Small metal fabrication shops want to laser-weld short batches beside their people, without a fenced robot cell. They need a six-axis collaborative welding robot arm on its own pedestal, standing next to a welding table. The shops run the arm themselves and pay for its repairs. A fitter must therefore be able to exchange a failed joint drive, and wearing parts must come off without scrapping what they sit on.

The air carries metal dust and spatter, and the arm is hosed down. None of its own cables may catch on the work. It must hold its pose when power fails, and must notice contact with a person through two independent channels.

The laser head and its hose bundle are bought. The head weighs about 0.9 kg and has four M4 threads on 45 x 30 mm. The existing controller supplies power, CAN bus and stop lines through one M23 plug. Tools need a 24 V M8 outlet. The site provides M12 floor anchors.

The maker has machining, sheet-metal, welding, painting and electronics assembly. Its regular suppliers offer castings, forgings, extrusions, mouldings, printed parts, gears and heat treatment.

| Target | Value |
|---|---|
| Yearly volume | 200 |
| Payload at tool flange | 10 kg |
| Reach, shoulder to wrist | 1,300 mm |
| Speed | 120°/s every axis, 180°/s last three |
| Travel | ±155°, elbow ±135° |
| Repeatability | ±0.1 mm |
| Tool face | ISO 9409-1-50-4-M6 |
| Supply | 48 V DC, 500 W continuous, 30 A for 1 s |
| Protection | IP67 |
| Shoulder axis above floor | 950 to 1,170 mm |
| Floor area | at most 400 x 400 mm |
| Mass with pedestal and head | at most 75 kg |
| Works cost without laser head | €12,000 |

# The design

**What the outstretched arm asks**

The worst static case is 10 kg at the flange with the arm level. The flange lies 1,448 mm from the shoulder, so the payload alone asks 10 x 9.81 x 1.448 = 142 N m. The links and drives beyond the shoulder roughly double that, to an estimated 284 N m. The elbow bears about 115 N m and the forearm roll 21 N m.

**Design decisions**

1. **Arm layout.** The upper arm is 700 mm and the forearm 600 mm, which gives the 1,300 mm. The forearm swings beside the upper arm, so the elbow can fold. J4 rolls the whole forearm from the elbow. Putting J4 at the wrist would carry its 1.1 kg of reducer, motor and brake about 0.47 m further out, and load the shoulder with 5 N m more. The price is that J4's bearing carries the forearm.

2. **Gearing.** One arcminute of backlash at the shoulder moves the wrist 0.00029 x 1,300 = 0.38 mm, which rules out ordinary planetary gears. I use strain wave reducers with crossed roller bearings. Their hollow middle also takes the cables.

3. **Drive sizes.** Each reducer is taken as 70% efficient.

| Joint | Static need | Continuous / peak | Reducer | Brake at output |
|---|---|---|---|---|
| J1 | no gravity torque | 281 / 430 N m | 32, 120:1, to become 40 | 300 N m |
| J2 | 284 N m | 344 / 550 N m | 40, 120:1 | 384 N m |
| J3 | 115 N m | 133 / 200 N m | 25, 100:1 | 160 N m |
| J4 | 21 N m | 29 / 70 N m | 20, 100:1 | 45 N m |
| J5, J6 | about 17 N m at J5 | 29 / 70 N m | 17, 100:1 | 45 N m |

   - J2 can't use J1's reducer, whose average limit is 281 N m.
   - J1 is sized by tilt: its bearing takes 580 N m, while a size 25 takes 258 N m, less than the static load.
   - A braked stop at J3 reaches an estimated 229 N m. J4's bearing sees about 77/115 of it, or 153 N m. Size 17 bears 124 N m and size 20 bears 187 N m.

4. **Exchangeable drives.** Building motor and gear straight into each casting saves a housing, but a repair then happens inside the arm. Instead, each joint is a cartridge of reducer, frameless motor, brake, encoders and drive board, run on the bench first. The cost aim favours shared contents: J1 and J2 share brackets, encoder housing and board, and J4 to J6 share motor, brake and board. Motor, bearing and encoder housings are turned from 6061, and the shafts from 7075.

5. **Cables through the joints.** Drives in the cabinet would need at least 15 leads per joint, so at least 75 would pass J1. A drive board in each joint cuts this to ten wires. They twist inside a PTFE liner in a centre tube, tied at both ends. J1 has 192 mm between ties, so ±155° is 155 / 0.192 = 807°/m. J5 and J6 have only 134 mm, or about 1,160°/m. The short wrist leaves no more room.

6. **Two channels.** Each board has two microcontrollers. One runs the motor from the motor-side encoder. The other watches the output encoder and can stop the gates and close the brake. Force comes from motor current and the difference between the encoders. Torque sensors would sense a lighter touch, but would add a bought part to every joint.

7. **Links.** Five links and the base are cored sand castings in A356, with 4.5 to 5 mm walls. Die casting would need six large tools for 200 arms a year, which the cost aim can't carry. Tubes with bolted flanges would add seams to seal. At its 106 mm waist the upper arm has a section modulus near 38,000 mm³, so even 550 N m gives only 14 MPa there. The sections opened for the covers are weaker and have still to be worked out, with fatigue.

8. **Openings and seals.** The next link is screwed to a reducer's output from inside, and the drives in the links are plugged in from behind, so the five links have six slanted openings. The domed PC-ABS covers are moulded, which forms the gasket groove and sunk screw seats directly. A 3 mm foam gasket in a 2 mm groove is squeezed by a third. At each joint a lip seal runs on a hardened stainless sleeve, so wear doesn't reach the part beneath.

9. **Forearm root.** No key reaches down the long forearm. Its spigot therefore sits in a turned hub and is drawn on from outside by twelve M4 screws at 45°. With 3.3 kN each, they press the faces together with 12 x 3.3 x cos 45° = 28 kN. A red ring covers them.

10. **Tool end.** A turned collar holds the small tool board and the M8 socket. A separate flange carries the ISO face, so a damaged face can be changed alone.

11. **Pedestal.** A 100 x 5 mm square tube, 650 mm long, is welded between 12 mm plates. A free-standing base would tip: 77 kg with the payload x 9.81 x 0.16 m gives 121 N m against 284 N m. The 320 mm floor plate is therefore anchored.

**Making**

- Castings: aged to T6 by the foundry, milled at joints and seams, then painted. Heavy cover bosses need their own risers or chills.
- Turned parts: from bar, the red rings and wear sleeves from tube. Wear sleeves are hardened and ground.
- Cable plates and anchors: printed in PA12 powder, since there are several shapes in small numbers.
- Pedestal: laser-cut and sawn, welded, then the top plate is faced, reamed and tapped before coating.
- Bought: reducers, motors, brakes, encoders, bearings, seals, sockets, laser head. Reducers, motors, brakes and thin seals are ordered to our outlines.

**Assembly and repair**

1. Bond stators and rotors, build each cartridge and run it.
2. Screw J1 into the base, fit its seal, then screw the shoulder to its output.
3. Continue outward joint by joint, threading, tying and plugging the wires.
4. Fit the tool socket, tool board and flange.
5. Close the covers, set the joints to their zero marks and test for leaks.
6. Bolt the arm to the pedestal, then fit the head and hose bundle.

For a repair, the links beyond the joint come off and its cartridge comes out whole. For J1 the base must also come off the pedestal, since its plugs are reached from below. Brake hub, wave generator and code rings can be removed from their shafts. The wear sleeves are bonded on; a way to take them off without harming the hubs has to be worked out.

**Check against the brief**

| Target | Verdict |
|---|---|
| 200 a year | Processes chosen for it |
| 10 kg | Static load met by calculation with the load's centre at the flange face; least static margin is J3's, 133 against 115 N m. A braked stop may overload J1's bearing until that is changed |
| 1,300 mm | Met, 700 + 600 mm |
| Speed | Motors wound for 120, 120, 150 and three times 180°/s; to be tested under load |
| Travel | Met for the bare arm in poses clear of pedestal and floor: ±155°, elbow ±150°; from about ±170° of J2 the elbow would hit the post. Missed with the hose bundle on, as the wrist is then set to less; the bundle hangs free from head to floor, so it must be held on the forearm, with a loop at the wrist long enough for ±155°, and tried for catching on the work. The loop's length and a holder have to be worked out: the bundle's sleeve is 40 mm thick, and the forearm's hose eye takes 23 mm |
| ±0.1 mm | To be tested; one step of the 19-bit output encoder is 0.016 mm at 1,300 mm |
| Tool face | Met: four M6 on 50 mm, pilot 63 mm, recess 31.5 mm, dowel 6 mm |
| Supply | 48 V x 10.4 A = 499 W. Lifting 10 kg at full reach and 120°/s takes 284 x 2.09 / 0.7 = 850 W, or 18 A, which only the short-time rating allows. The firmware must therefore keep all drives together within 30 A for 1 s and 10.4 A continuously; to be tested in duty |
| IP67 | To be tested, as must the covers and lip seals under spatter and metal dust |
| Shoulder height | Met, 1,057 mm |
| Floor area | Met, 320 x 320 mm |
| Mass | Allowance 60 kg; estimates of the pieces add up to about 65 kg, and J1's larger reducer makes that 67 kg of the 75 kg allowed, before its wider castings, whose mass has to be worked out; to be weighed |
| €12,000 | Not costed, which must be done before release; sand castings, shared drive parts and printed cable guides serve it |
| Holding without power | Met by calculation; least margin at J2, 384 against 284 N m |
| Contact detection | Two-channel hardware is present; firmware and proof of performance level remain |
| Laser beside people | Open: contact detection doesn't guard eyes and skin from a 1.5 kW beam; screens and a beam interlock must be agreed with the buyer |
| Connections | Drawn: four M4 on 45 x 30 mm for the head, 24 V M8 outlet, holes for M12 anchors, M23 socket. The socket also needs separate supplies for the logic, 24 V, and for the brakes, 48 V for 0.2 s and then 24 V; the buyer must say whether the existing controller has them |

**Trade-offs, and what must still change**

- The wrist wires twist hardest and need a life test.
- Travel is limited by the electronics alone; there are no hard stops. The second microcontroller on each board therefore guards the limits too and closes the brake when one is passed; the overrun at full speed has to be tested. In the 30 ms that a brake takes to close, a wrist joint runs 180 x 0.03 = 5.4°, and past half a turn its encoder reads the other end. Limits of ±175° would leave only 5° for this, so all joints but the elbow are limited to ±155°, which leaves 25°.
- Six cover moulds must be paid off over few arms.
- A braked stop at J2 reaches an estimated 549 N m. J1's bearing takes 580 N m of tilt, and the height between the two joints adds to its load, so this stop may exceed the rating and must be tested. J1 thus misses the margin that it needs. It must take J2's size 40 reducer, whose bearing leaves 849 - 549 = 300 N m for that height; it weighs 2.1 kg more and needs a wider base and shoulder. Its housing is 170 mm across and the base's bore 164 mm, so both castings, the shoulder's cover and the wire lengths have to be worked out anew.
- Picking up 10 kg at full reach tilts the post about 0.15 mrad, or 0.2 mm at the flange. This repeats with the load, but must be taught or compensated.

The model that follows still has the size 32 reducer at J1 and the free-hanging hose bundle. Both must be changed before the arm is released.

design.py (build123d, millimetres) builds the pieces and their assembly, and ends with product, the parts list, where each made piece names the folder of its shop programs. Its other words: bodies: what moves as one, the first standing still; joins: how the copies of a body hold; joints: a tree, each at 0 in the pose drawn; couples: gears, screws, belts and cables; cables: drawn only; order: each copy with the way it comes from, and how far; show: about six seconds of the product at work; stands: false if it is held, hung or bolted down; mounted: what a wall, door or bench holds; yearly: how many are made in a year; spec: the ratings, loads, sizes and flows of such a product; drives: what moves each axis; tools: tool points with their payload; unit: two parts of one bought reducer or screw; harnesses: wires and cables with their ends, holds and runs, cut to length. Part 1 of 3:

FILE: design.py
"""Six-axis collaborative arm (10 kg, 1300 mm to the wrist) with a laser welding head, on its pedestal."""
import functools
import math
from collections import defaultdict
from types import SimpleNamespace

from build123d import *


# Skeleton
SHOULDER_HEIGHT = 383  # J2 above the foot
UPPER_ARM = 700  # J2 to J3
FOREARM = 600  # J3 to J5
WRIST_OFFSET = 106  # J4 to J6, along J5
J1_SEAM, J2_SEAM, J3_SEAM = 282, 138, 78  # above the foot; beside J1; beside J4
J4_SEAM, J5_SEAM, J6_SEAM = 173, 52, 111  # from J3; beside J4; from J5
SEAM_GAP = 1
FOREARM_DIP = 33  # degrees below level
HEAD_TURN = 10  # degrees of J6
J5_CLOCK = 210  # its cartridge is turned so that the tall motor plug lies where the cover is highest
J6_CLOCK = 270  # and this one so that J5's cable anchor reaches in between its plugs

# Pedestal
TOP_PLATE, PLATE_T, PLATE_CORNER = 240, 12, 6
POST, POST_WALL, POST_CORNER = 100, 5, 10
POST_LENGTH = 650
FLOOR_PLATE, ANCHOR_PITCH, ANCHOR_HOLE, VENT_HOLE = 320, 270, 14, 20  # M12 anchors
STAND = 2 * PLATE_T + POST_LENGTH

# Base
BASE_D, BASE_WALL, BASE_BLEND = 174, 5, 8
FOOT, FOOT_T, FOOT_CORNER, FOOT_RISE = 198, 14, 10, 2
FOOT_BOLTS, FOOT_BOLT, FOOT_BOLT_LENGTH, FOOT_SPOT, FOOT_SEAT = 170, 8, 55, 26, 13
FOOT_DOWELS, FOOT_DOWEL = 180, (8, 16)  # two, which find the arm's place on the pedestal again
EARTH_ANGLE, EARTH_R, EARTH_HEIGHT, EARTH_LUG, EARTH_LUG_T, EARTH_SCREW, TERMINAL_T = 45, 54, 22, 14, 8, (4, 8), 0.8  # cast lug inside the foot
SOCKET_HEIGHT, SOCKET_FACE, SOCKET_BOSS, SOCKET_HOLE, SOCKET_PITCH = 55, 91, 44, 20, 19.8  # M23 flange socket

# Red rings: outside, bore, width
RINGS = {"base": (175, 166, 22), "forearm": (101, 96, 22), "wrist": (84, 80, 21)}
GLUE_GAP = 0.2  # on the diameter

# Links. Each bends in its own XZ plane. A row is an elliptic section: x and z inside the bend, x and z outside it, width along y.
SHOULDER_ROWS = (
    (-87, -100, 87, -100, 174), (-87.2, -99, 90, -77, 176), (-87.5, -98, 102, -45, 184), (-88, -97, 113, -9, 192),
    (-88.7, -96.2, 120, 31, 198), (-89.5, -95.5, 122, 74, 202), (-90.4, -95, 115, 108, 204), (-91.3, -94.6, 96, 131, 205),
    (-92.4, -94.3, 60, 145, 206), (-94, -94, 7, 149, 206), (-97, -94, -41, 147, 205), (-105, -94, -80, 138, 203),
    (-113, -94, -101, 126, 199), (-122, -94, -117, 110, 194), (-131, -94, -129, 98, 190), (-138, -94, -138, 94, 188))
UPPER_ARM_ROWS = (
    (-139, 94, -139, -94, 188), (-143, 94, -176, -95, 188), (-146, 95, -214, -94, 186), (-148, 96, -242, -85, 183),
    (-150, 98, -263, -62, 178), (-152, 101, -276, -30, 170), (-153, 105, -282, 12, 160), (-154, 112, -282, 60, 147),
    (-155, 132, -279, 115, 133), (-157, 188, -275, 186, 120), (-160, 290, -271, 290, 111), (-162, 400, -269, 400, 107),
    (-163, 510, -269, 510, 106), (-163, 576, -271, 585, 110), (-162, 606, -275, 659, 122), (-159, 619, -278, 720, 134),
    (-156, 625, -278, 760, 140), (-153.5, 628, -269, 786, 142), (-150, 631, -244, 802, 144), (-144, 634, -199, 806, 145),
    (-136, 636, -159, 804, 145), (-123, 637, -129, 798, 143), (-108, 637, -110, 786, 138), (-95, 637, -96, 772, 131),
    (-86, 637, -86, 765, 127), (-78, 637, -78, 763, 126))
ELBOW_ROWS = (
    (-77, 63, -77, -63, 126), (-70, 63, -42, -64, 127), (-64, 64, 0, -65, 130), (-60, 66, 36, -58, 133), (-58, 68, 61, -36, 135),
    (-56.5, 71, 75, 0, 136), (-55.5, 77, 82, 42, 136), (-55, 92, 82, 85, 133), (-54, 120, 73, 120, 124), (-52, 153, 57, 153, 108),
    (-50.5, 173, 50.5, 173, 101))
FOREARM_ROWS = (
    (-47, -404, 47, -404, 94), (-46.5, -345, 46.5, -345, 93), (-46, -290, 46, -290, 92), (-45, -215, 45, -215, 90), (-44, -150, 44, -150, 88),
    (-44, -112, 44, -114, 88), (-44, -78, 53, -82, 100), (-44, -58, 61, -45, 104), (-44.6, -50, 63, -10, 104), (-45.4, -47.4, 58, 22, 103),
    (-46.4, -45.7, 43, 42, 102), (-47.6, -44.4, 19, 50, 100), (-49, -43.5, -7, 50, 98), (-50.4, -43.1, -32, 47, 93), (-52, -43, -52, 43, 86))
WRIST_ROWS = (
    (53, -43, 53, 43, 86), (50, -43.2, 30, 45, 87), (47.4, -44, -1, 46, 88), (45.7, -45.2, -22, 41, 89), (44.6, -46.6, -36, 28, 89),
    (43.6, -48.8, -43, 6, 89), (42.6, -54, -44, -28, 87), (42, -69, -42, -65, 84), (42, -90, -42, -90, 84))
BIG_WALL, SMALL_WALL = 5, 4.5  # shoulder and upper arm; the other links
CAST_FILLET, SEAT_BLOCK, SEAT_BLOCK_EDGE = 3, 100, 8  # the block is the metal round the seats of J5 and J6
MARK_D, MARK_LENGTH, MARK_DEPTH = 3, 6, 1  # zero marks at the seams: all six pairs meet with the upper arm upright, the forearm level and the tool plumb
HUB_MARKS = {"shoulder": 90, "upper arm": 0, "elbow": 270, "forearm": 180, "wrist": -J5_CLOCK, "flange": 45}  # angles in the joint's frame
MOUTH_MARKS = {"base": 90, "shoulder": 0, "upper arm": 0, "elbow": 180, "forearm": 90 - J5_CLOCK, "wrist": 45 - J6_CLOCK}
PAD_WIDTH, PAD_SCREW, PAD_THREAD, PAD_BOSS = 10, 4, 6, 11  # sunk pads for hose holders
PADS = {"upper arm": (-214, -51, 341), "elbow": (0, 51, 144), "forearm": (6, 50, -44)}
PAD_SIZES = {"upper arm": (36, (-12, 12)), "elbow": (36, (-12, 12)), "forearm": (18, (0,))}  # length, and the threads along it
PLUG_AT, PLUG_D, PLUG_T, PLUG_BOSS = (-119, -66, 726), 28, 4, 7  # round plug beside J3
PIN_HOLES, PIN_HOLE_D = ((-101, -61, 720), (-101, -63, 693)), 4  # for the calibration gauge
EYE_AT, EYE_SPOT, EYE_THREAD, EYE_DEPTH, EYE_BOSS = (-43, 0, -192), 16, 6, 10, 16  # hose eye on the forearm, in a blind thread
EYE_PAD = 36  # its sunk pad runs on so far toward the elbow
TIE_BARS, TIE_BAR_D, TIE_PEG = {"upper arm": ((-205, 80), (-215, 590)), "forearm": ((12, -114),)}, 7, 22  # cast across the tubes, with a peg for a cable tie: x, z
ROOT_BORE, ROOT_THROAT, ROOT_WALL = 76, 46, 12  # the forearm's spigot stands in the cup of its hub, under the red ring
ROOT_PLAY, ROOT_RECESS, ROOT_RECESS_DEPTH = 0.04, 55, 6  # the screws close the spigot's play; room for the heads of J4's output screws
# The screws slant up the forearm from flat spot faces. With 3.3 kN each (2.7 N m) their heads bear with 150 MPa, and they draw the faces together with 28 kN
ROOT_SCREWS, ROOT_SCREW, ROOT_SLANT, ROOT_PCD, ROOT_SEAT, ROOT_SPOT, ROOT_SPOT_DEPTH = 12, (4, 20), 45, 85, 12.5, 8, 12
ROOT_FREE, ROOT_THREAD, ROOT_DOWEL, ROOT_DOWEL_OUT = 12, 21, (4, 10), 4  # from the seat to the start and to the end of the thread
RING_PARK = 300  # so far down the forearm the red ring rests by itself, before the swell of J5
ROOT_TIP_GAP, ROOT_O_RING = 0.2, (73, 1.5)  # the O-ring lies between the spigot's tip and the cup's floor
O_RING_SEAT = 1.4  # leg of a triangular seat, in cords: 18% squeeze, 80% full
RING_SCREW, RING_THREAD = (3, 8), 9  # under the forearm

# Covers: the ends of the seam in the link's XZ plane (the cover lies to the left of the line), and its screws along and across the seam
COVERS = {
    "Shoulder": ("shoulder", (-95, 130), (102, -46), ((-127, 0), (126, 0), (-48, 90), (42, 95))),
    "Upper arm lower": ("upper arm", (-212, -94), (-280, 94), ((-94, 0), (86, 0), (0, 65.5))),
    "Upper arm top": ("upper arm", (-275, 660), (-123, 795), ((-94, 0), (96, 0), (-32, 65), (36, 62.5))),
    "Elbow": ("elbow", (82, 72), (-40, -64), ((-82, 0), (84, 0), (0, 60))),
    "Forearm": ("forearm", (22, 50), (55, -74), ((-42, 30), (33, 30))),
    "Wrist": ("wrist", (-42, -69), (37, 44), ((-61.5, 0), (-8, 39.5), (50, 26))),
}
# The gasket is stuck into a groove of the cover and passes inside each screw. The groove's walls bear on the link and stop the squeeze at a third
SEAM_GASKET_T, SEAM_GROOVE_DEPTH, SEAM_GROOVE, SEAM_GROOVE_AT_SCREW, SEAM_WALL, GASKET_PLAY = 3, 2, 4, 3.4, 1, 0.1
STOP_D, LAND_SPARE, LAND_T = 5, 1.5, 4  # collar round a screw; the link's milled land reaches past the groove by a sand casting's error
COVER_SCREW, COVER_SEAT, COVER_THREAD, SCOOP_D = (3, 10), 4.5, 6.5, 6.2
COVER_FIXINGS = {cover: (COVER_SCREW, COVER_SEAT, COVER_THREAD) for cover in COVERS} | {"Wrist": ((3, 8), 3.5, 5.3)}  # the wrist's threads end short of J6's bore
COVER_WALL, COVER_DRAFT = 3, 1
BOSS_D, BOSS_DEPTH, WRIST_BOSS_RELIEF = 10, 13, 16  # J6's pilot bore runs on past the cover's lowest boss

REDUCER_SCREWS, KEEPERS, POSTS, BRAKE_SCREWS, READER_SCREWS = 12, 2, 4, 3, 3
KEEPER_ANGLE, PIN_ANGLE, CARRIER_ANGLE, ENCODER_ANGLE, BRAKE_ANGLE, READER_ANGLE = 15, 45, 20, 70, 105, 45  # first screw of each
LEAD_ANGLES = {"motor": 45, "brake": 135, "encoder": 225, "thermistor": 315}
SOCKET_ANGLES = {"in": 116, "out": 270, "motor": 45, "brake": 156, "encoder": 215, "thermistor": 312}  # the board's six sockets
BOARD_NOTCH, LEAD_STUB, LUG, THIN_LEAD = 5, 3, 4, 0.8
SLIP, SEAT_PLAY = 0.04, 0.08  # on the diameter: between turned faces; where one is milled
PIN_TRAVEL = 0.6  # the pilot centres the reducer, so its dowel passes the motor housing in a radial slot and bears on the flanks alone
DOWEL_PLAY = 0.05  # a dowel beside a pilot is pressed into one piece, and the hub, forearm or head bracket slips over it
FLAT = 0.4  # depth of the flats on the motor shaft, which drive the wave generator and back the brake hub's press fit up
BEARING_FIT, RACE_PLAY = 0.01, 0.02  # inner rings and wave generator (k5) and outer rings (H7), each against a shoulder
LEAD_IN, RUN_GAP, AIR_GAP = 0.5, 0.5, 0.6
BEARING_LIP, SPRING_HEIGHT, CARRIER_SPIGOT, CARRIER_REBATE = 1, 1.2, 2, 1.5
CLIP_T, CLIP_WIDTH, GROOVE_WIDTH, GROOVE_DEPTH, CLIP_ROOM = 1.2, 1.6, 1.25, 0.4, 2.5  # snap rings, which hold the motor shaft both ways
INPUT_SEAL_T, LIP_BITE, BRIM_T, SLEEVE_T = 4, 0.8, 3, 1.5  # in the reducer; wall of the joint seals' wear sleeves
BRAKE_HUB_FIT, DISC_PLAY = 0.035, 0.1  # H6/s6, 0.02 tight at least: the hubs then hold 12 and 6 N m, against brakes of 3.2 and 0.45 at most
RING_T, RING_HUB, READER_T = 1.5, 3.5, 1.5  # encoder
TUBE_FLANGE_T, TUBE_SPIGOT, ANCHOR_T = 2, 4, 2
TIE_POST, TIE_POST_T, TIE_NECK, TIE_HEAD, TIE_INSET = 4, 2.6, 4, 1.5, 1.2  # a cable tie lies in the neck of its post, under a head that it can't pass
LINER_WALL, LINER_PLAY, LINER_END_PLAY, GUIDE_WALL, GUIDE_LIP = 0.5, 0.3, 0.6, 1.2, 1  # the PTFE liner lies between the lips of two guides, with room to grow when warm
BOARD_T, BOARD_GAP, GAP_PAD_T, BRIDGE_LEG, BRIDGE_WIDTH, BRIDGE_FOOT, BRIDGE_SPOT = 1.6, 4, 4.5, 3, 6, 2, 6.2
PEG_D, PEG_PITCH, PEG_SHIFT = 3, 21.7, 0.6  # locating pegs of the Mega-Fit motor socket on the largest board
SPOT_DEPTH, SPOT_ROOM = 2, 4  # back-faced seat of the output screws


def joint_size(like=None, **sizes):
    """A cartridge's sizes, with the levels of its stack worked out from the reducer backward.

    name is the size of its reducer, motor that of its motor and brake, and rear that of its carrier, encoder and drive."""
    s = SimpleNamespace(**(vars(like) if like else {}) | sizes)
    s.bore, s.race, s.race_width = s.bearing
    s.nose, s.tail, s.hollow = s.bore - 1, s.bore - 2, s.tube[0] + 2 * RUN_GAP  # motor shaft
    s.hexagon = s.nose + 5  # brake hub
    s.track, s.mouth, s.seal_width = s.seal
    s.hub, s.hub_tip, s.throat = s.track - 2 * SLEEVE_T, s.seam - s.seal_width - RUN_GAP, s.od + RUN_GAP
    s.hub_floor = s.hub_back - SPOT_DEPTH
    s.wave_hub, s.seal_bore = s.input_seal
    s.cam_back = INPUT_SEAL_T + RUN_GAP - s.depth
    s.gear_face = s.cam_back + s.cam + RUN_GAP
    s.wave_end = s.gear_face + INPUT_SEAL_T
    s.keeper_seat = s.keeper[1] - s.flange + RUN_GAP
    s.recess = -s.depth - RUN_GAP
    s.front = s.recess - BEARING_LIP
    s.collar = s.front - s.race_width
    s.wall = s.collar - CLIP_ROOM
    s.stack_top = s.wall - 1 - s.heads
    s.stack_end = s.stack_top - s.stack
    s.coil_end = s.stack_end - s.heads
    s.carrier = s.coil_end - 1.5
    s.housing_end = s.carrier - CARRIER_SPIGOT
    s.rear_bearing = s.carrier - s.race_width
    s.spring = s.rear_bearing - SPRING_HEIGHT
    s.back = s.rear_bearing - 2.5
    s.brake_hub_end = s.rear_bearing - s.brake_hub
    s.rebate = s.back + CARRIER_REBATE
    s.brake_end = s.back - s.brake_length
    s.tail_end = s.brake_end - RUN_GAP - RING_HUB - RING_T
    s.reader = s.tail_end - RUN_GAP
    s.code_face = s.reader - READER_T - RUN_GAP
    s.tube_bearing = s.code_face - RING_T - RUN_GAP - s.race_width
    s.plate = s.tube_bearing - BEARING_LIP
    s.tube_end, s.board = s.plate - RING_HUB, s.plate - BOARD_GAP
    s.encoder_seat = s.housing_end - RUN_GAP - s.encoder_screw[1]
    s.reader_d = s.rear_pcd - s.window + 3
    s.reader_pcd = s.reader_d - 9
    s.coil_r = (s.stator / 2 - s.rim + s.stator_bore / 2 + 1.3) / 2
    s.out_bore = s.wave_hub + 1
    s.anchor_r = s.out_bore / 2 + 3
    s.tube_flange = 2 * s.anchor_r + 7
    s.dowel_angle, s.dowel_hole = 180 / s.out_screws, s.dowel[0] + DOWEL_PLAY
    s.front_tie, s.rear_tie = s.out + s.anchor_tie, s.board - BOARD_T - s.plate_tie
    s.liner, s.liner_length = s.wire_hole + 2 * LINER_WALL, round(s.front_tie - s.rear_tie - TIE_NECK - 2 * GUIDE_LIP - LINER_END_PLAY)
    return s


LARGE = joint_size(  # J1
    name="32", motor="32", rear="32", ratio=120, od=142, pcd=132, screw=(5, 35), pin=(5, 20), keeper=(3, 12), lug=19, ring=24, pilot=100, depth=10, wave=80, cam=11, input_seal=(28, 35),
    out_d=110, out=30, out_pcd=86, out_screws=12, out_screw=(6, 20), dowel=(5, 12), seal=(125, 145, 8), seam=34,
    flange=7, seat=11, seat_bore=116, hub_back=44, hub_hole=64, spot=100,
    stator=100, stack=25, heads=6, stator_bore=75, rim=2.5, rotor_bore=62, lead=2, leads=6, notch=16, housing=114, rear_pcd=107, rear_screw=(3, 12),
    bearing=(25, 37, 7), inner_ring=28.8, washer=(31, 36.5), washer_t=0.4, brake_d=83.5, brake_length=18, brake_hub=18, brake_pcd=76, brake_screw=(3, 25), code_ring=44, window=20, encoder_screw=(3, 35),
    tube=(19, 16), board_d=114, socket_r=36, motor_r=39, gap_pad=(22, 14, 38), board_screw=(3, 6), bridge=8, bridge_screw=(3, 10), wire_hole=9, anchor_tie=20, plate_tie=30)
LARGEST = joint_size(  # J2
    LARGE, name="40", motor="40", od=170, pcd=158, screw=(6, 35), pin=(6, 20), lug=18, pilot=126, depth=20, wave=98, cam=14,
    out_d=135, out_pcd=100, out_screws=16, dowel=(6, 12), seal=(150, 172, 8), seat_bore=140, hub_hole=76, spot=114, stack=30)
MEDIUM = joint_size(  # J3
    name="25", motor="25", rear="25", ratio=100, od=110, pcd=102, screw=(4, 30), pin=(4, 20), keeper=(3, 12), lug=15, ring=19, pilot=80, depth=8, wave=61, cam=9, input_seal=(28, 35),
    out_d=85, out=24, out_pcd=66, out_screws=12, out_screw=(5, 16), dowel=(4, 10), seal=(95, 112, 7), seam=28,
    flange=6, seat=9, seat_bore=95, hub_back=36, hub_hole=50, spot=78,
    stator=80, stack=20, heads=5, stator_bore=59, rim=2.2, rotor_bore=46, lead=1.6, leads=6, notch=12, housing=94, rear_pcd=87, rear_screw=(3, 12),
    bearing=(25, 37, 7), inner_ring=28.8, washer=(31, 36.5), washer_t=0.4, brake_d=72, brake_length=19, brake_hub=18, brake_pcd=64, brake_screw=(3, 25), code_ring=44, window=20, encoder_screw=(3, 35),
    tube=(19, 16), board_d=94, socket_r=31, motor_r=33, gap_pad=(20, 12, 38), board_screw=(3, 6), bridge=3, bridge_screw=(3, 10), wire_hole=9, anchor_tie=38, plate_tie=8)
SMALL = joint_size(  # J5: the motor's front bearing stands inside the hat of the flexspline, and the output reaches into the wrist
    name="17", motor="17", rear="17", ratio=100, od=74, pcd=68, screw=(3, 20), pin=(3, 12), keeper=(2.5, 12), lug=9, ring=12, pilot=34, depth=-4, wave=42, cam=6.5, input_seal=(20, 26),
    out_d=54, out=27, out_pcd=44, out_screws=8, out_screw=(4, 14), dowel=(3, 8), seal=(62, 76, 5), seam=18.5,
    flange=4.5, seat=7, seat_bore=62, hub_back=37, hub_hole=36, spot=53,
    stator=50, stack=14, heads=4, stator_bore=35, rim=1.6, rotor_bore=26, lead=1.3, leads=3, notch=10, housing=61, rear_pcd=55, rear_screw=(2.5, 10),
    bearing=(17, 26, 5), inner_ring=19.9, washer=(21.4, 25.6), washer_t=0.3, brake_d=48, brake_length=12, brake_hub=12, brake_pcd=40, brake_screw=(3, 18), code_ring=28, window=12, encoder_screw=(2.5, 30),
    tube=(12, 10), board_d=61, socket_r=19, motor_r=19, gap_pad=None, board_screw=(2.5, 6), bridge=2, bridge_screw=(2.5, 10), wire_hole=7, anchor_tie=28, plate_tie=8)
SUNK = joint_size(SMALL, seam=29.5, anchor_tie=8, plate_tie=28)  # J6: the same cartridge in a deeper mouth, with its room for the wires behind it
ROLL = joint_size(  # J4, whose output bearing carries the whole forearm
    SMALL, name="20", od=90, pcd=84, ring=15, pilot=62, depth=10, wave=49, cam=7.5,
    out_d=64, out=19, out_pcd=46, seal=(75, 92, 5), seam=21.5, seat_bore=72, hub_back=29, spot=55, plate_tie=SUNK.plate_tie)
SIZES = {s.name: s for s in (LARGE, LARGEST, MEDIUM, ROLL, SMALL)}
ANCHOR_SCREW, TUBE_SCREW, READER_SCREW, SET_SCREW = (3, 8), (3, 6), (2.5, 6), (2.5, 3)

# Tool end, in J6's frame. The face is ISO 9409-1-50-4-M6
COLLAR_FACE, COLLAR_END, FLANGE_RIM, FLANGE_FACE = (SUNK.seam + rise for rise in (SEAM_GAP, 22, 29, 37))
COLLAR_D, COLLAR_BORE = 80, 62
FLANGE_SPIGOT, SPIGOT_BORE, FLANGE_POCKET, FLANGE_POCKET_DEPTH = 5, 56, 40, 6
COLLAR_PCD, COLLAR_SCREWS, COLLAR_START, COLLAR_SCREW, COLLAR_SINK, COLLAR_THREAD = 71, 12, 15, (3, 10), 3.2, 7.5
COLLAR_DOWEL, COLLAR_DOWEL_ANGLE, COLLAR_O_RING = (3, 8), 90, (62, 1)
ISO_PILOT, ISO_RECESS, ISO_RECESS_DEPTH, ISO_PCD, ISO_SCREW, ISO_THREAD, ISO_DOWEL = 63, 31.5, 6, 50, (6, 20), 10, (6, 12)
TOOL_SOCKET_AT, TOOL_SOCKET_FACE, TOOL_SOCKET_SPOT, TOOL_SOCKET_THREAD = (COLLAR_FACE + COLLAR_END) / 2, 38.5, 15, 10
TOOL_BOARD_D, TOOL_BOARD_HOLE, TOOL_BOARD_NOTCH, TOOL_PLUG_R, TOOL_BOARD_SCREW = 53, 12, 6, 11.5, (2.5, 5)
STANDOFF, STANDOFF_FLATS, STANDOFF_ANGLE, STUD = (2.5, 6), 5, 67.5, 6  # under the tool board

# Head and its bracket: z up from the tool face
BRACKET_D, BRACKET_T, BRACKET_SPIGOT, STEM_D, STEM_FREE, STEM_SEAT = 63, 12, 4, 18, 48, 16
BLOCK, BLOCK_SHIFT, BLOCK_SCREWS, BLOCK_SCREW, BLOCK_SINK, CROSS_SCREW = (55, 40, 20), 13, (45, 30), (4, 20), 6, (6, 25)
BLOCK_TOP = -BRACKET_T - STEM_FREE
HEAD, HEAD_SHIFT, HEAD_FRONT, HEAD_PAD = (60, 84, 60), 16, -36, 3
HEAD_MIDDLE = BLOCK_TOP - BLOCK[2] - HEAD_PAD - HEAD[2] / 2
FACE_PLATE_T, FACE_SCREW_PITCH, LENS_D, LENS_LENGTH, LENS_AT, FIBRE_PORT = 3, 26, 35, 23, (20, -12), (26, 30)

CLEARANCE = {2.5: 2.9, 3: 3.4, 4: 4.5, 5: 5.5, 6: 6.6, 8: 9}
PITCH = {2.5: 0.45, 3: 0.5, 4: 0.7, 5: 0.8, 6: 1, 8: 1.25}
CAP_HEAD = {2.5: (4.5, 2), 3: (5.5, 2.5), 4: (7, 3), 5: (8.5, 4), 6: (10, 5), 8: (13, 6)}  # ISO 4762: head, key

# Where each link holds a cartridge (its mouth), and where it is screwed to the one before (its hub)
FLIP = Rot(180, 0, 0)
facing = lambda origin, way, x=(0, 1, 0): Location(Plane(origin, x_dir=x, z_dir=way))
MOUTHS = {
    "base": (LARGE, facing((0, 0, J1_SEAM - LARGE.seam), (0, 0, 1), (-1, 0, 0))),
    "shoulder": (LARGEST, facing((LARGEST.seam - J2_SEAM, 0, 0), (-1, 0, 0), (0, -1, 0))),
    "upper arm": (MEDIUM, facing((-J3_SEAM - MEDIUM.seam, 0, UPPER_ARM), (1, 0, 0))),
    "elbow": (ROLL, facing((0, 0, J4_SEAM - ROLL.seam), (0, 0, 1))),
    "forearm": (SMALL, facing((SMALL.seam - J5_SEAM, 0, 0), (-1, 0, 0), (0, -1, 0)) * Rot(0, 0, J5_CLOCK)),
    "wrist": (SUNK, facing((0, 0, SUNK.seam - J6_SEAM), (0, 0, -1)) * Rot(0, 0, J6_CLOCK))}
HUBS = {
    "shoulder": (LARGE, Pos(0, 0, -SHOULDER_HEIGHT) * MOUTHS["base"][1]),
    "upper arm": MOUTHS["shoulder"],
    "elbow": (MEDIUM, Pos(0, 0, -UPPER_ARM) * MOUTHS["upper arm"][1]),
    "wrist": (SMALL, Pos(WRIST_OFFSET, 0, 0) * MOUTHS["forearm"][1])}
LINKS = {"shoulder": (SHOULDER_ROWS, BIG_WALL), "upper arm": (UPPER_ARM_ROWS, BIG_WALL), "elbow": (ELBOW_ROWS, SMALL_WALL),
         "forearm": (FOREARM_ROWS, SMALL_WALL), "wrist": (WRIST_ROWS, SMALL_WALL)}
ROOT = Pos(0, 0, -FOREARM) * MOUTHS["elbow"][1]  # J4's frame in the forearm
HUB_FACE = ROLL.seam + SEAM_GAP
ROOT_END = HUB_FACE + RINGS["forearm"][2]
ROOT_TIP, ROOT_CHAMFER, ROOT_CUP = ROLL.hub_floor + ROOT_TIP_GAP, O_RING_SEAT * ROOT_O_RING[1] - ROOT_TIP_GAP, RINGS["forearm"][1] - GLUE_GAP
ROOT_HOLES = [Rot(0, 0, (k + 0.5) * 360 / ROOT_SCREWS) * Pos(ROOT_PCD / 2, 0, HUB_FACE + ROOT_SEAT) * Rot(0, 90 + ROOT_SLANT, 0) for k in range(ROOT_SCREWS)]
ROOT_PIN = Pos(ROOT_PCD / 2, 0, ROOT_END)
EYE_PAD_AT = facing(EYE_AT, (-1, 0, 0), (0, 0, -1)) * Pos(EYE_PAD / 2, 0)
RING_HOLE = facing((0.2 - RINGS["forearm"][0] / 2, 0, RINGS["forearm"][2] - 5), (-1, 0, 0))
BASE_SOCKET = facing((0, SOCKET_FACE, SOCKET_HEIGHT), (0, 1, 0), (1, 0, 0))
EARTH = Rot(0, 0, EARTH_ANGLE) * facing((EARTH_R, 0, EARTH_HEIGHT), (0, 0, -1), (1, 0, 0))
TOOL_SOCKET = facing((TOOL_SOCKET_FACE, 0, TOOL_SOCKET_AT), (1, 0, 0))
LID_D, LID_T, LID_RECESS, LID_HOLE, LID_PCD, LID_SCREWS, LID_SCREW = 160, 3, 7, 130, 148, 8, (3, 8)  # under the foot
LID_THREAD, LID_STEP, GASKET_T, GASKET_GAP = 6, 141, 2, 1.4  # its gasket lies in a step inside the screws, squeezed 30%


def sections(rows):
    """Rows at even steps, on curves that pass through the given ones and never overshoot them."""
    steps = [(math.dist(a[:2], b[:2]) + math.dist(a[2:4], b[2:4])) / 2 for a, b in zip(rows, rows[1:])]
    rates = [[(v - u) / h for u, v in zip(a, b)] for a, b, h in zip(rows, rows[1:], steps)]
    slopes = [rates[0], *([2 * p * q / (p + q) if p * q > 0 else 0 for p, q in zip(a, b)] for a, b in zip(rates, rates[1:])), rates[-1]]
    out, count = [], max(20, round(sum(steps) / 13))
    for i in range(count):
        s, k = i * sum(steps) / (count - 1), 0
        while k < len(steps) - 1 and s > steps[k]:
            s, k = s - steps[k], k + 1
        t, h = s / steps[k], steps[k]
        out.append([(1 + 2 * t) * (1 - t) ** 2 * a + t * (1 - t) ** 2 * h * p + t * t * (3 - 2 * t) * b + t * t * (t - 1) * h * q
                    for a, b, p, q in zip(rows[k], rows[k + 1], slopes[k], slopes[k + 1])])
    return out


def oval(middle, start, side):
    """An ellipse from its two half axes, in three arcs."""
    step = math.tau / 24
    point = lambda k: middle + start * math.cos(k * step) + side * math.sin(k * step)
    way = lambda k: (side * math.cos(k * step) - start * math.sin(k * step)) * step
    return Wire([Edge.make_spline([point(k % 24) for k in range(n, n + 9)], [way(n), way(n + 8)], parameters=list(range(9)), scale=False) for n in (0, 8, 16)])


@functools.cache
def skin(rows, wall):
    """A link's smooth outer body, or with a wall the room inside it. The loft runs out beyond both ends and is trimmed."""
    fine, wires, ends = sections(rows), [], []
    run_out = lambda last, before: [[a + n * (a - b) for a, b in zip(last, before)] for n in (1, 2, 3, 4)]
    fine = run_out(fine[0], fine[1])[::-1] + fine + run_out(fine[-1], fine[-2])
    for k, (ix, iz, ox, oz, width) in enumerate(fine):
        before, after = fine[max(k - 1, 0)], fine[min(k + 1, len(fine) - 1)]
        inner, outer = Vector(ix, 0, iz), Vector(ox, 0, oz)
        across, run = (outer - inner).normalized(), Vector(after[2] - before[2], 0, after[3] - before[3]).normalized()
        inner, outer = inner + across * wall, outer - across * wall / across.cross(run).length
        wires.append(oval((inner + outer) / 2, (inner - outer) / 2, Vector(0, width / 2 - wall, 0)))
    for (ix, iz, ox, oz, width), beyond in ((rows[0], fine[0]), (rows[-1], fine[-1])):
        way = Vector(oz - iz, 0, ix - ox).normalized()
        way *= math.copysign(1, way.dot(Vector(beyond[2] - ox, 0, beyond[3] - oz)))
        ends.append(Solid.make_cylinder(width, 150, Plane(Vector(ix + ox, 0, iz + oz) / 2, z_dir=way)))
    return Solid.make_loft(wires).cut(*ends).solid()


def half_section(points):
    """The sketch of a turned piece, from (diameter, z) corners; a third number is a chamfer."""
    flat, outline = [Vector(d / 2, 0, z) for d, z, *_ in points], []
    for k, (corner, (_, _, *edge)) in enumerate(zip(flat, points)):
        outline += [corner + (flat[n % len(flat)] - corner).normalized() * edge[0] for n in (k - 1, k + 1)] if edge else [corner]
    return Face(Wire.make_polygon(outline))


def turned(points):
    return Solid.revolve(half_section(points), 360, Axis.Z)


def ring_profile(outside, bore, z0, z1, edge=0):
    return [(d, z, edge) if edge else (d, z) for d, z in ((bore, z1), (outside, z1), (outside, z0), (bore, z0))]


def rod(d, z0, z1):
    return Solid.make_cylinder(d / 2, abs(z1 - z0), Plane.XY.offset(min(z0, z1)))


def around(pcd, count, z=0, start=0):
    """Places on a bolt circle."""
    return [Rot(0, 0, start + k * 360 / count) * Pos(pcd / 2, 0, z) for k in range(count)]


def corners(x_pitch, y_pitch, z=0):
    return [Pos(x * x_pitch / 2, y * y_pitch / 2, z) for x, y in ((1, 1), (-1, 1), (-1, -1), (1, -1))]


def holes(places, d, depth):
    """Round tools that go down from each place."""
    return [at * rod(d, -depth, 0) for at in places]


def countersink(m, depth):
    """Tool for an ISO 10642 head whose top is at z = 0."""
    return turned([(0, 1), (2.24 * m + 2, 1), (CLEARANCE[m], (CLEARANCE[m] - 2.24 * m) / 2), (CLEARANCE[m], -depth), (0, -depth)])


def tongue(width, length, z0, z1, draft=0):
    """A bar along +x with a round end about the origin; with draft it widens toward z1."""
    low, high = width / 2, width / 2 + (z1 - z0) * math.tan(math.radians(draft))
    across = lambda *points: Face(Wire.make_polygon([(0, y, z) for y, z in points]))
    end = Solid.revolve(across((0, z0), (low, z0), (high, z1), (0, z1)), 180, Axis.Z)
    return end + Solid.extrude(across((-low, z0), (low, z0), (high, z1), (-high, z1)), (length, 0, 0))


def oblong(length, width, z0, z1):
    with BuildPart() as bar:
        with BuildSketch(Plane.XY.offset(z0)):
            SlotOverall(length, width)
        extrude(amount=z1 - z0)
    return bar.part


# Features that the links share

def seam_plane(cover):
    (ax, az), (bx, bz) = COVERS[cover][1:3]
    return Plane(((ax + bx) / 2, 0, (az + bz) / 2), x_dir=(bx - ax, 0, bz - az), z_dir=(az - bz, 0, bx - ax))


def covers_of(link):
    return [name for name, row in COVERS.items() if row[0] == link]


def cover_screws(cover):
    """Places in the seam plane's own frame, with x toward the nearest wall."""
    return [Pos(u, side * v) * Rot(0, 0, side * 90 if v else 180 * (u < 0)) for u, v in COVERS[cover][3] for side in ((1, -1) if v else (1,))]


def beyond_seam(cover, lift=0):
    length = math.dist(*COVERS[cover][1:3]) + 50
    return Solid.make_box(length, 300, 200, Plane(seam_plane(cover).location * Pos(-length / 2, -150, lift)))


@functools.cache
def above_seam(cover, wall=0, lift=0):
    """The skin beyond a seam, in the cover's own frame: the seam lies on z = 0."""
    dome = skin(LINKS[COVERS[cover][0]][0], wall) & beyond_seam(cover, lift)
    return dome.solid().transform_shape(seam_plane(cover).forward_transform)


@functools.cache
def rim_points(cover, count=32):
    """Places round the cover's skin, where that has leant in just above the groove, each with the way inward."""
    rim = above_seam(cover, 0, SEAM_GROOVE_DEPTH + SEAM_WALL).faces().filter_by(Plane.XY).sort_by(SortBy.AREA)[-1].outer_wire()
    places = [((rim @ (k / count)).project_to_plane(Plane.XY), (rim % (k / count)).cross(Vector(0, 0, 1))) for k in range(count)]
    return [(at, across * -math.copysign(1, across.dot(at))) for at, across in places]


def within_rim(cover, inset, collar, z0, z1, draft=0):
    """What lies inside a loop of arcs so far within the rim, which swerves round each screw; with draft it narrows toward z1."""
    loops = []
    for z in (z0, z1):
        points = [at + inward * (inset + z * math.tan(math.radians(draft))) + Vector(0, 0, z) for at, inward in rim_points(cover)]
        loops.append(Wire([Edge.make_three_point_arc(points[k - 2], points[k - 1], points[k]) for k in range(0, len(points), 2)]))
    inside = Solid.make_loft(loops, ruled=True) if draft else Solid.extrude(Face(loops[0]), (0, 0, z1 - z0))
    return inside - [at * tongue(collar, 30, z0 - 1, z1 + 1, draft) for at in cover_screws(cover)]


def within_groove(cover, more, z0, z1, draft=0):
    """What lies inside the gasket's groove by so much more."""
    return within_rim(cover, SEAM_WALL + SEAM_GROOVE + more, STOP_D + 2 * (SEAM_GROOVE_AT_SCREW + more), z0, z1, draft)


def seam_band(cover, play, z0, z1):
    """The groove, or with play its gasket."""
    return within_rim(cover, SEAM_WALL + play, STOP_D + 2 * play, z0, z1) - within_groove(cover, -play, z0 - 1, z1 + 1)


def seam_land(cover):
    """The flange inside a link's opening, on which the gasket seals."""
    return beyond_seam(cover, -LAND_T) - beyond_seam(cover, 15) - seam_plane(cover).location * within_groove(cover, LAND_SPARE, -LAND_T - 1, 16)


def pad_frame(link):
    return facing(PADS[link], (0, PADS[link][1], 0), (1, 0, 0))


def pad_threads(link):
    return [pad_frame(link) * Pos(x, 0) for x in PAD_SIZES[link][1]]


def bore_end(s):
    return -s.flange - s.seat - 1 - WRIST_BOSS_RELIEF * (s is SUNK)


def seat_threads(s):
    """Place and depth of each. J6's first is blind, and ends short of the cover's lowest screw."""
    return [(at, s.seat + (0.4 if s is SUNK and not k else 1.5)) for k, at in enumerate(around(s.pcd, REDUCER_SCREWS, -s.flange))]


def mouth_cuts(s):
    """Seal bore with its shoulder, seat, pilot bore, tapped holes and dowel hole for a cartridge."""
    shoulder, through = s.seam - s.seal_width, bore_end(s)
    bore = turned([(0, s.seam + 1), (s.mouth + 2 * LEAD_IN + 2, s.seam + 1), (s.mouth, s.seam - LEAD_IN), (s.mouth, shoulder), (s.throat, shoulder), (s.throat, -s.flange),
                   (s.seat_bore, -s.flange, LEAD_IN), (s.seat_bore, through), (0, through)])
    return [bore, *(at * rod(s.screw[0], -depth, 1) for at, depth in seat_threads(s)), *holes(around(s.pcd, 1, 1 - s.flange, PIN_ANGLE), s.pin[0], s.seat + 2)]


def hub_profile(s):
    """From the seat of the wear sleeve to the edge of the cable hole."""
    return [(s.hub, s.hub_tip, LEAD_IN), (s.out_d + SEAT_PLAY, s.hub_tip, LEAD_IN), (s.out_d + SEAT_PLAY, s.out), (s.hub_hole, s.out)]


def hub_holes(s):
    return [*holes(around(s.out_pcd, s.out_screws, s.hub_back), CLEARANCE[s.out_screw[0]], s.hub_back - s.out + 1),
            around(s.out_pcd, 1, s.out, s.dowel_angle)[0] * rod(s.dowel_hole, -1, s.hub_back - s.out)]


def mark_place(face, diameter, angle):
    """Where a zero mark starts, on a face of a seam."""
    return Rot(0, 0, angle) * Pos(diameter / 2 + MARK_D / 2 - MARK_DEPTH, 0) * face


def link_marks(link):
    """Those that a casting has; where a red ring lies at the seam, the mark is in the ring."""
    rows, marks = LINKS[link][0], {}
    if link in HUBS:
        s, hub = HUBS[link]
        marks["hub"] = hub * mark_place(Pos(0, 0, s.seam + SEAM_GAP) * FLIP, rows[0][4], HUB_MARKS[link])
    if link != "wrist":
        s, mouth = MOUTHS[link]
        marks["mouth"] = mouth * mark_place(Pos(0, 0, s.seam), rows[-1][4], MOUTH_MARKS[link])
    return marks


def zero_mark(at):
    """A short groove along the joint's axis."""
    return at * rod(MARK_D, -MARK_LENGTH, 1)


def flanges(link):
    """The walls across a link that carry its joints."""
    s, mouth = MOUTHS[link]
    if link in ("forearm", "wrist"):
        block = rod(SEAT_BLOCK, -s.flange - s.seat, s.seam + 5)
        metal = [mouth * block.fillet(SEAT_BLOCK_EDGE, block.edges().sort_by(Axis.Z)[:1])]
    else:
        metal = [mouth * rod(2.2 * s.mouth, s.ring - 1, s.seam + 5), mouth * rod(2.2 * s.mouth, -s.flange - s.seat, SPOT_DEPTH - s.flange)]
    if link in HUBS:
        s, hub = HUBS[link]
        metal.append(hub * rod(1.6 * s.track, s.seam - 2, min(s.hub_back, s.seam + 10)))
    else:
        metal.append(ROOT * rod(100, ROOT_TIP, ROOT_END + ROOT_WALL))
    return metal


def bosses(link):
    """What else stands into a link's room."""
    metal = [seam_land(cover) for cover in covers_of(link)]
    metal += [seam_plane(cover).location * at * tongue(BOSS_D, 30, -BOSS_DEPTH, 0) for cover in covers_of(link) for at in cover_screws(cover)]
    if link in PADS:
        metal.append(pad_frame(link) * oblong(PAD_SIZES[link][0] + 4, PAD_WIDTH + 4, -PAD_BOSS, 15))
    for x, z in TIE_BARS.get(link, ()):
        metal += [facing((x, 0, z), (0, 1, 0), (1, 0, 0)) * rod(TIE_BAR_D, -100, 100), Pos(x, 0, z) * rod(TIE_BAR_D - 1, 0, TIE_PEG)]
    if link == "upper arm":
        metal.append(facing(PLUG_AT, (0, -1, 0), (1, 0, 0)) * tongue(PLUG_D + 8, 35, -PLUG_BOSS, 15))
    if link == "forearm":
        metal += [facing(EYE_AT, (-1, 0, 0)) * rod(EYE_SPOT - 2, -EYE_BOSS, 5), EYE_PAD_AT * oblong(EYE_PAD + EYE_SPOT + 4, EYE_SPOT + 4, -SMALL_WALL, 5)]
    if link == "wrist":
        s, hub = HUBS[link]
        metal.append(hub * turned([(0, s.seam), (s.hub + 16, s.seam), (s.hub + 4, s.hub_back, 2), (0, s.hub_back)]))
    return metal


@functools.cache
def room(link):
    inside = skin(*LINKS[link])
    for metal in flanges(link):
        inside = inside - metal
    inside = Part([space.fillet(CAST_FILLET, space.faces().filter_by(GeomType.PLANE).edges()) for space in inside.solids()])
    for metal in bosses(link):
        inside = inside - metal
    return inside


def link_casting(link):
    """What all five cast links have: open seams with tapped holes and a mouth, and on most of them a hub or a pad."""
    with BuildPart() as casting:
        add(skin(LINKS[link][0], 0))
        add(room(link), mode=Mode.SUBTRACT)
        for cover in covers_of(link):
            add(beyond_seam(cover), mode=Mode.SUBTRACT)
            add([seam_plane(cover).location * at * rod(COVER_SCREW[0], -COVER_FIXINGS[cover][2], 1) for at in cover_screws(cover)], mode=Mode.SUBTRACT)
        s, mouth = MOUTHS[link]
        if link == "wrist":
            add(mouth * rod(RINGS[link][1] - GLUE_GAP, s.seam - RINGS[link][2], s.seam))
        add([mouth * tool for tool in mouth_cuts(s)], mode=Mode.SUBTRACT)
        if link in HUBS:
            s, hub = HUBS[link]
            add(hub * turned([(0, s.seam + SEAM_GAP), (s.hub, s.seam + SEAM_GAP), (s.hub, s.hub_tip, LEAD_IN), (0, s.hub_tip)]))
            recess = turned([(0, s.hub_tip - 1), (s.out_d + SEAT_PLAY + 2 * LEAD_IN + 2, s.hub_tip - 1), (s.out_d + SEAT_PLAY, s.hub_tip + LEAD_IN), (s.out_d + SEAT_PLAY, s.out),
                             (s.hub_hole, s.out), (s.hub_hole, s.hub_floor), (s.spot, s.hub_floor), (s.spot, s.hub_floor + SPOT_ROOM), (0, s.hub_floor + SPOT_ROOM)])
            add([hub * tool for tool in (recess, *hub_holes(s))], mode=Mode.SUBTRACT)
        if link in PADS:
            add([pad_frame(link) * oblong(PAD_SIZES[link][0], PAD_WIDTH, 0, 15), *(at * rod(PAD_SCREW, -PAD_THREAD, 1) for at in pad_threads(link))], mode=Mode.SUBTRACT)
        add([zero_mark(at) for at in link_marks(link).values()], mode=Mode.SUBTRACT)
    return casting.part


# Links and covers

BASE_RING_SEAT = J1_SEAM - RINGS["base"][2]
BASE_SEAT = J1_SEAM - LARGE.seam - LARGE.flange
BASE_BORE = BASE_D - 2 * BASE_WALL


def base_outside(foot, corner, bottom=0):
    """Column, foot and socket boss. The foot rises toward the column, which is its draft."""
    with BuildPart() as outside:
        with BuildSketch(Plane.XZ) as half:
            Polygon((0, bottom), (FOOT, bottom), (FOOT, FOOT_T - FOOT_RISE), (BASE_D / 2, FOOT_T + FOOT_RISE), (BASE_D / 2, BASE_RING_SEAT), (0, BASE_RING_SEAT), align=None)
            fillet(half.vertices().sort_by_distance((BASE_D / 2, FOOT_T, 0))[0], BASE_BLEND)
        revolve()
        with BuildSketch(Plane.XY.offset(bottom)):
            RectangleRounded(foot, foot, corner)
        extrude(amount=J1_SEAM, mode=Mode.INTERSECT)
        add(BASE_SOCKET * turned([(0, -bottom), (SOCKET_BOSS + bottom / 3, -bottom), (SOCKET_BOSS + 4, -12), (0, -12)]))
        fillet(outside.edges(Select.NEW), CAST_FILLET)
    return outside.part


def base_room():
    rib, lip = BASE_SEAT - LARGE.seat, BASE_RING_SEAT - 4
    inside = turned([(0, FOOT_T + 3), (BASE_BORE, FOOT_T + 3, 3), (BASE_BORE, rib, 3), (LARGE.seat_bore - 5, rib), (LARGE.seat_bore - 5, BASE_SEAT + SPOT_DEPTH),
                     (BASE_BORE, BASE_SEAT + SPOT_DEPTH, 3), (BASE_BORE, lip, 3), (0, lip)])
    return inside - EARTH * tongue(EARTH_LUG, 35, -EARTH_LUG_T, SPOT_DEPTH)


def make_base():
    s, mouth = MOUTHS["base"]
    with BuildPart() as base:
        add(base_outside(FOOT, FOOT_CORNER))
        add(rod(RINGS["base"][1] - GLUE_GAP, BASE_RING_SEAT, J1_SEAM))
        add(base_room(), mode=Mode.SUBTRACT)
        add([mouth * tool for tool in mouth_cuts(s)], mode=Mode.SUBTRACT)
        add([rod(LID_D + 1, 0, LID_RECESS), rod(LID_STEP, 0, LID_RECESS + GASKET_GAP), rod(LID_HOLE, 0, FOOT_T + 4)], mode=Mode.SUBTRACT)
        add(holes(around(LID_PCD, LID_SCREWS, LID_RECESS + LID_THREAD), LID_SCREW[0], LID_THREAD + 1), mode=Mode.SUBTRACT)
        add(holes(around(FOOT_DOWELS, 2, FOOT_DOWEL[1] / 2, 90), FOOT_DOWEL[0], FOOT_DOWEL[1]), mode=Mode.SUBTRACT)
        add([EARTH * rod(EARTH_SCREW[0], -EARTH_LUG_T, 0), EARTH * rod(EARTH_LUG + 2, 0, SPOT_DEPTH)], mode=Mode.SUBTRACT)
        with Locations(*corners(FOOT_BOLTS, FOOT_BOLTS, 2 * FOOT_T)):
            CounterBoreHole(CLEARANCE[FOOT_BOLT] / 2, FOOT_SPOT / 2, 2 * FOOT_T - FOOT_SEAT, 3 * FOOT_T)
        add([BASE_SOCKET * tool for tool in (rod(SOCKET_HOLE, -15, 1), *holes(corners(SOCKET_PITCH, SOCKET_PITCH), 3, 6))], mode=Mode.SUBTRACT)
    return base.part


def make_shoulder():
    return link_casting("shoulder")


def make_upper_arm():
    with BuildPart() as arm:
        add(link_casting("upper arm"))
        for at, d in ((PLUG_AT, PLUG_D), *((at, PIN_HOLE_D) for at in PIN_HOLES)):
            with BuildSketch(Plane(at, z_dir=(0, -1, 0))):
                Circle(d / 2)
            extrude(amount=15, mode=Mode.SUBTRACT)
    return arm.part


def make_elbow():
    return link_casting("elbow")


def make_forearm():
    with BuildPart() as forearm:
        add(link_casting("forearm"))
        add(ROOT * turned([(0, ROOT_END), (ROOT_BORE - ROOT_PLAY, ROOT_END), (ROOT_BORE - ROOT_PLAY, ROOT_TIP, ROOT_CHAMFER), (0, ROOT_TIP)]))
        add([ROOT * rod(ROOT_THROAT, ROOT_TIP, ROOT_END + ROOT_WALL + 1), ROOT * rod(ROOT_RECESS, ROOT_TIP, ROOT_TIP + ROOT_RECESS_DEPTH)], mode=Mode.SUBTRACT)
        for d, depth in ((ROOT_SCREW[0], ROOT_THREAD), (CLEARANCE[ROOT_SCREW[0]], ROOT_FREE)):
            add(holes([ROOT * at for at in ROOT_HOLES], d, depth), mode=Mode.SUBTRACT)
        add(ROOT * ROOT_PIN * rod(ROOT_DOWEL[0] + DOWEL_PLAY, 0, ROOT_DOWEL_OUT), mode=Mode.SUBTRACT)
        add([EYE_PAD_AT * oblong(EYE_PAD + EYE_SPOT, EYE_SPOT, 0, 5), facing(EYE_AT, (-1, 0, 0)) * rod(EYE_THREAD, -EYE_DEPTH, 1)], mode=Mode.SUBTRACT)
    return forearm.part


def make_wrist():
    return link_casting("wrist")


@functools.cache
def cover_outside(cover):
    return above_seam(cover) - [at * tongue(SCOOP_D, 20, COVER_FIXINGS[cover][1], 70, COVER_DRAFT) for at in cover_screws(cover)]


@functools.cache
def cover_inside(cover):
    """The wall rises straight from the groove's inner lip until it meets the dome."""
    dome = above_seam(cover, COVER_WALL)
    return dome & within_groove(cover, SEAM_WALL, -1, dome.bounding_box().max.Z + 1, COVER_DRAFT)


@functools.cache
def make_cover(cover):
    (m, _), seat, _ = COVER_FIXINGS[cover]
    with BuildPart() as lid:
        add(cover_outside(cover))
        add(cover_inside(cover), mode=Mode.SUBTRACT)
        add(seam_band(cover, 0, -1, SEAM_GROOVE_DEPTH), mode=Mode.SUBTRACT)
        with Locations(*(at * Pos(0, 0, seat) for at in cover_screws(cover))):
            Hole(CLEARANCE[m] / 2, seat + 1)
    return lid.part


def make_gasket(cover):
    with BuildPart() as gasket:
        add(seam_band(cover, GASKET_PLAY, 0, SEAM_GASKET_T))
    return gasket.part


def make_turned(profile):
    """A plain turned piece."""
    with BuildPart() as piece:
        revolve(half_section(profile), Axis.Z)
    return piece.part


def red_ring_profile(link):
    outside, bore, width = RINGS[link]
    return ring_profile(outside, bore, 0, width, 0.3)


def ring_mark(link):
    outside, _, width = RINGS[link]
    return mark_place(FLIP, outside, HUB_MARKS[link]) if link == "forearm" else mark_place(Pos(0, 0, width), outside, MOUTH_MARKS[link])

def make_red_ring(link):
    with BuildPart() as ring:
        revolve(half_section(red_ring_profile(link)), Axis.Z)
        add(zero_mark(ring_mark(link)), mode=Mode.SUBTRACT)
        if link == "forearm":
            add(RING_HOLE * countersink(RING_SCREW[0], 5), mode=Mode.SUBTRACT)
    return ring.part


PLUG_PROFILE = [(0, PLUG_T), (PLUG_D - 0.2, PLUG_T, 1), (PLUG_D - 0.2, 0), (0, 0)]


def make_plug():
    return make_turned(PLUG_PROFILE)


def make_base_lid():
    with BuildPart() as lid:
        with BuildSketch():
            Circle(LID_D / 2)
            with PolarLocations(LID_PCD / 2, LID_SCREWS):
                Circle(CLEARANCE[LID_SCREW[0]] / 2, mode=Mode.SUBTRACT)
        extrude(amount=LID_T)
    return lid.part


def make_lid_gasket():
    with BuildPart() as gasket:
        with BuildSketch():
            Circle((LID_STEP - 0.6) / 2)
            Circle((LID_HOLE + 1) / 2, mode=Mode.SUBTRACT)
        extrude(amount=GASKET_T)
    return gasket.part


# Forearm hub and tool end

FOREARM_HUB_PROFILE = [
    (ROOT_BORE, ROOT_END, LEAD_IN), (ROOT_CUP, ROOT_END, LEAD_IN), (ROOT_CUP, HUB_FACE, LEAD_IN), (ROLL.hub, HUB_FACE), *hub_profile(ROLL),
    (ROLL.hub_hole, ROLL.hub_floor), (ROOT_BORE, ROLL.hub_floor)]
COLLAR_PROFILE = [
    (COLLAR_BORE, COLLAR_END, O_RING_SEAT * COLLAR_O_RING[1]), (COLLAR_D, COLLAR_END), (COLLAR_D, COLLAR_FACE, LEAD_IN), (SUNK.hub, COLLAR_FACE), *hub_profile(SUNK),
    (SUNK.hub_hole, SUNK.hub_floor), (COLLAR_BORE, SUNK.hub_floor)]
COLLAR_MARK = mark_place(Pos(0, 0, COLLAR_FACE) * FLIP, COLLAR_D, HUB_MARKS["flange"])
TOOL_POSTS = around(SUNK.out_pcd, POSTS, SUNK.hub_floor, STANDOFF_ANGLE)
TOOL_FLANGE_PROFILE = [
    (0, FLANGE_FACE - ISO_RECESS_DEPTH), (ISO_RECESS, FLANGE_FACE - ISO_RECESS_DEPTH), (ISO_RECESS, FLANGE_FACE, LEAD_IN), (ISO_PILOT, FLANGE_FACE, LEAD_IN),
    (ISO_PILOT, FLANGE_RIM), (COLLAR_D, FLANGE_RIM, LEAD_IN), (COLLAR_D, COLLAR_END), (COLLAR_BORE - SLIP, COLLAR_END),
    (COLLAR_BORE - SLIP, COLLAR_END - FLANGE_SPIGOT, LEAD_IN), (SPIGOT_BORE, COLLAR_END - FLANGE_SPIGOT), (SPIGOT_BORE, COLLAR_END), (FLANGE_POCKET, COLLAR_END),
    (FLANGE_POCKET, COLLAR_END + FLANGE_POCKET_DEPTH), (0, COLLAR_END + FLANGE_POCKET_DEPTH)]
BRACKET_PROFILE = [
    (0, BRACKET_SPIGOT), (ISO_RECESS - SLIP, BRACKET_SPIGOT, LEAD_IN), (ISO_RECESS - SLIP, 0), (BRACKET_D, 0, LEAD_IN), (BRACKET_D, -BRACKET_T, 1),
    (STEM_D - SLIP, -BRACKET_T, 1), (STEM_D - SLIP, BLOCK_TOP - STEM_SEAT, 1), (0, BLOCK_TOP - STEM_SEAT)]
CROSS_HOLE = facing((0, BLOCK[1] / 2, BLOCK_TOP - STEM_SEAT / 2), (0, 1, 0), (1, 0, 0))


def make_forearm_hub():
    with BuildPart() as hub:
        revolve(half_section(FOREARM_HUB_PROFILE), Axis.Z)
        add(hub_holes(ROLL), mode=Mode.SUBTRACT)
        with Locations(*(at * Pos(0, 0, ROOT_SPOT_DEPTH) for at in ROOT_HOLES)):
            CounterBoreHole(CLEARANCE[ROOT_SCREW[0]] / 2, ROOT_SPOT / 2, ROOT_SPOT_DEPTH, ROOT_SPOT_DEPTH + ROOT_FREE)
        add(holes([ROOT_PIN], ROOT_DOWEL[0], ROOT_DOWEL[1] - ROOT_DOWEL_OUT + RUN_GAP), mode=Mode.SUBTRACT)
        add(holes([Pos(0, 0, HUB_FACE) * RING_HOLE], RING_SCREW[0], RING_THREAD), mode=Mode.SUBTRACT)
    return hub.part


def make_tool_collar():
    with BuildPart() as collar:
        revolve(half_section(COLLAR_PROFILE), Axis.Z)
        add([*hub_holes(SUNK), zero_mark(COLLAR_MARK)], mode=Mode.SUBTRACT)
        add(holes(TOOL_POSTS, STANDOFF[0], SUNK.hub_floor - SUNK.out), mode=Mode.SUBTRACT)
        add(holes(around(COLLAR_PCD, COLLAR_SCREWS, COLLAR_END, COLLAR_START), COLLAR_SCREW[0], COLLAR_THREAD), mode=Mode.SUBTRACT)
        add(holes(around(COLLAR_PCD, 1, COLLAR_END, COLLAR_DOWEL_ANGLE), COLLAR_DOWEL[0], COLLAR_DOWEL[1] / 2), mode=Mode.SUBTRACT)
        add([TOOL_SOCKET * rod(TOOL_SOCKET_SPOT, 0, 5), TOOL_SOCKET * rod(TOOL_SOCKET_THREAD, -10, 1)], mode=Mode.SUBTRACT)
    return collar.part


def make_tool_flange():
    with BuildPart() as flange:
        revolve(half_section(TOOL_FLANGE_PROFILE), Axis.Z)
        with Locations(*around(ISO_PCD, 4, FLANGE_FACE, 45)):
            Hole(ISO_SCREW[0] / 2, ISO_THREAD)
        with Locations(*around(ISO_PCD, 1, FLANGE_FACE)):
            Hole(ISO_DOWEL[0] / 2, ISO_DOWEL[1] / 2)
        with Locations(*around(COLLAR_PCD, 1, FLANGE_RIM, COLLAR_DOWEL_ANGLE)):
            Hole(COLLAR_DOWEL[0] / 2)
        with Locations(*around(COLLAR_PCD, COLLAR_SCREWS, FLANGE_RIM, COLLAR_START)):
            CounterBoreHole(CLEARANCE[COLLAR_SCREW[0]] / 2, COLLAR_SCREW[0], COLLAR_SINK)
    return flange.part


def make_tool_board():
    """The bus comes up through its middle, and the socket's leads through the notch."""
    with BuildPart() as board:
        with BuildSketch():
            Circle(TOOL_BOARD_D / 2)
            Circle(TOOL_BOARD_HOLE / 2, mode=Mode.SUBTRACT)
            with PolarLocations(SUNK.out_pcd / 2, POSTS, STANDOFF_ANGLE):
                Circle(STANDOFF[0] / 2 + 0.1, mode=Mode.SUBTRACT)
            with Locations((TOOL_BOARD_D / 2, 0)):
                Circle(TOOL_BOARD_NOTCH, mode=Mode.SUBTRACT)
        extrude(amount=BOARD_T)
    return board.part


def make_head_bracket():
    with BuildPart() as bracket:
        revolve(half_section(BRACKET_PROFILE), Axis.Z)
        with PolarLocations(ISO_PCD / 2, 4, 45):
            Hole(CLEARANCE[ISO_SCREW[0]] / 2)
        with Locations((0, ISO_PCD / 2)):
            Hole((ISO_DOWEL[0] + DOWEL_PLAY) / 2)
        add(CROSS_HOLE * rod(CROSS_SCREW[0], -BLOCK[1], 0), mode=Mode.SUBTRACT)
    return bracket.part


def make_head_block():
    with BuildPart() as block:
        with BuildSketch(Plane.XY.offset(BLOCK_TOP)):
            with Locations((BLOCK_SHIFT, 0)):
                RectangleRounded(BLOCK[0], BLOCK[1], 1)
        extrude(amount=-BLOCK[2])
        add(turned([(0, BLOCK_TOP), (STEM_D + 2 * LEAD_IN, BLOCK_TOP), (STEM_D, BLOCK_TOP - LEAD_IN), (STEM_D, BLOCK_TOP - STEM_SEAT), (0, BLOCK_TOP - STEM_SEAT)]), mode=Mode.SUBTRACT)
        with Locations((BLOCK_SHIFT, 0, BLOCK_TOP)):
            with GridLocations(*BLOCK_SCREWS, 2, 2):
                CounterBoreHole(CLEARANCE[BLOCK_SCREW[0]] / 2, 3.75, BLOCK_SINK)
        add(CROSS_HOLE * rod(CLEARANCE[CROSS_SCREW[0]], -BLOCK[1] / 2, 0), mode=Mode.SUBTRACT)
    return block.part


# Pedestal

def square_plate(side, pitch, hole):
    with BuildPart() as plate:
        with BuildSketch():
            RectangleRounded(side, side, PLATE_CORNER)
            Circle(VENT_HOLE / 2, mode=Mode.SUBTRACT)
            with GridLocations(pitch, pitch, 2, 2):
                Circle(hole / 2, mode=Mode.SUBTRACT)
        extrude(amount=PLATE_T)
    return plate.part


def make_top_plate():
    with BuildPart() as plate:
        add(square_plate(TOP_PLATE, FOOT_BOLTS, FOOT_BOLT))
        with PolarLocations(FOOT_DOWELS / 2, 2, 90):
            Hole(FOOT_DOWEL[0] / 2)
    return plate.part


def make_floor_plate():
    return square_plate(FLOOR_PLATE, ANCHOR_PITCH, ANCHOR_HOLE)


def make_post():
    with BuildPart() as post:
        with BuildSketch():
            RectangleRounded(POST, POST, POST_CORNER)
            RectangleRounded(POST - 2 * POST_WALL, POST - 2 * POST_WALL, POST_CORNER - POST_WALL, mode=Mode.SUBTRACT)
        extrude(amount=POST_LENGTH)
    return post.part


# Made pieces of a cartridge

REAR_THREAD = 8
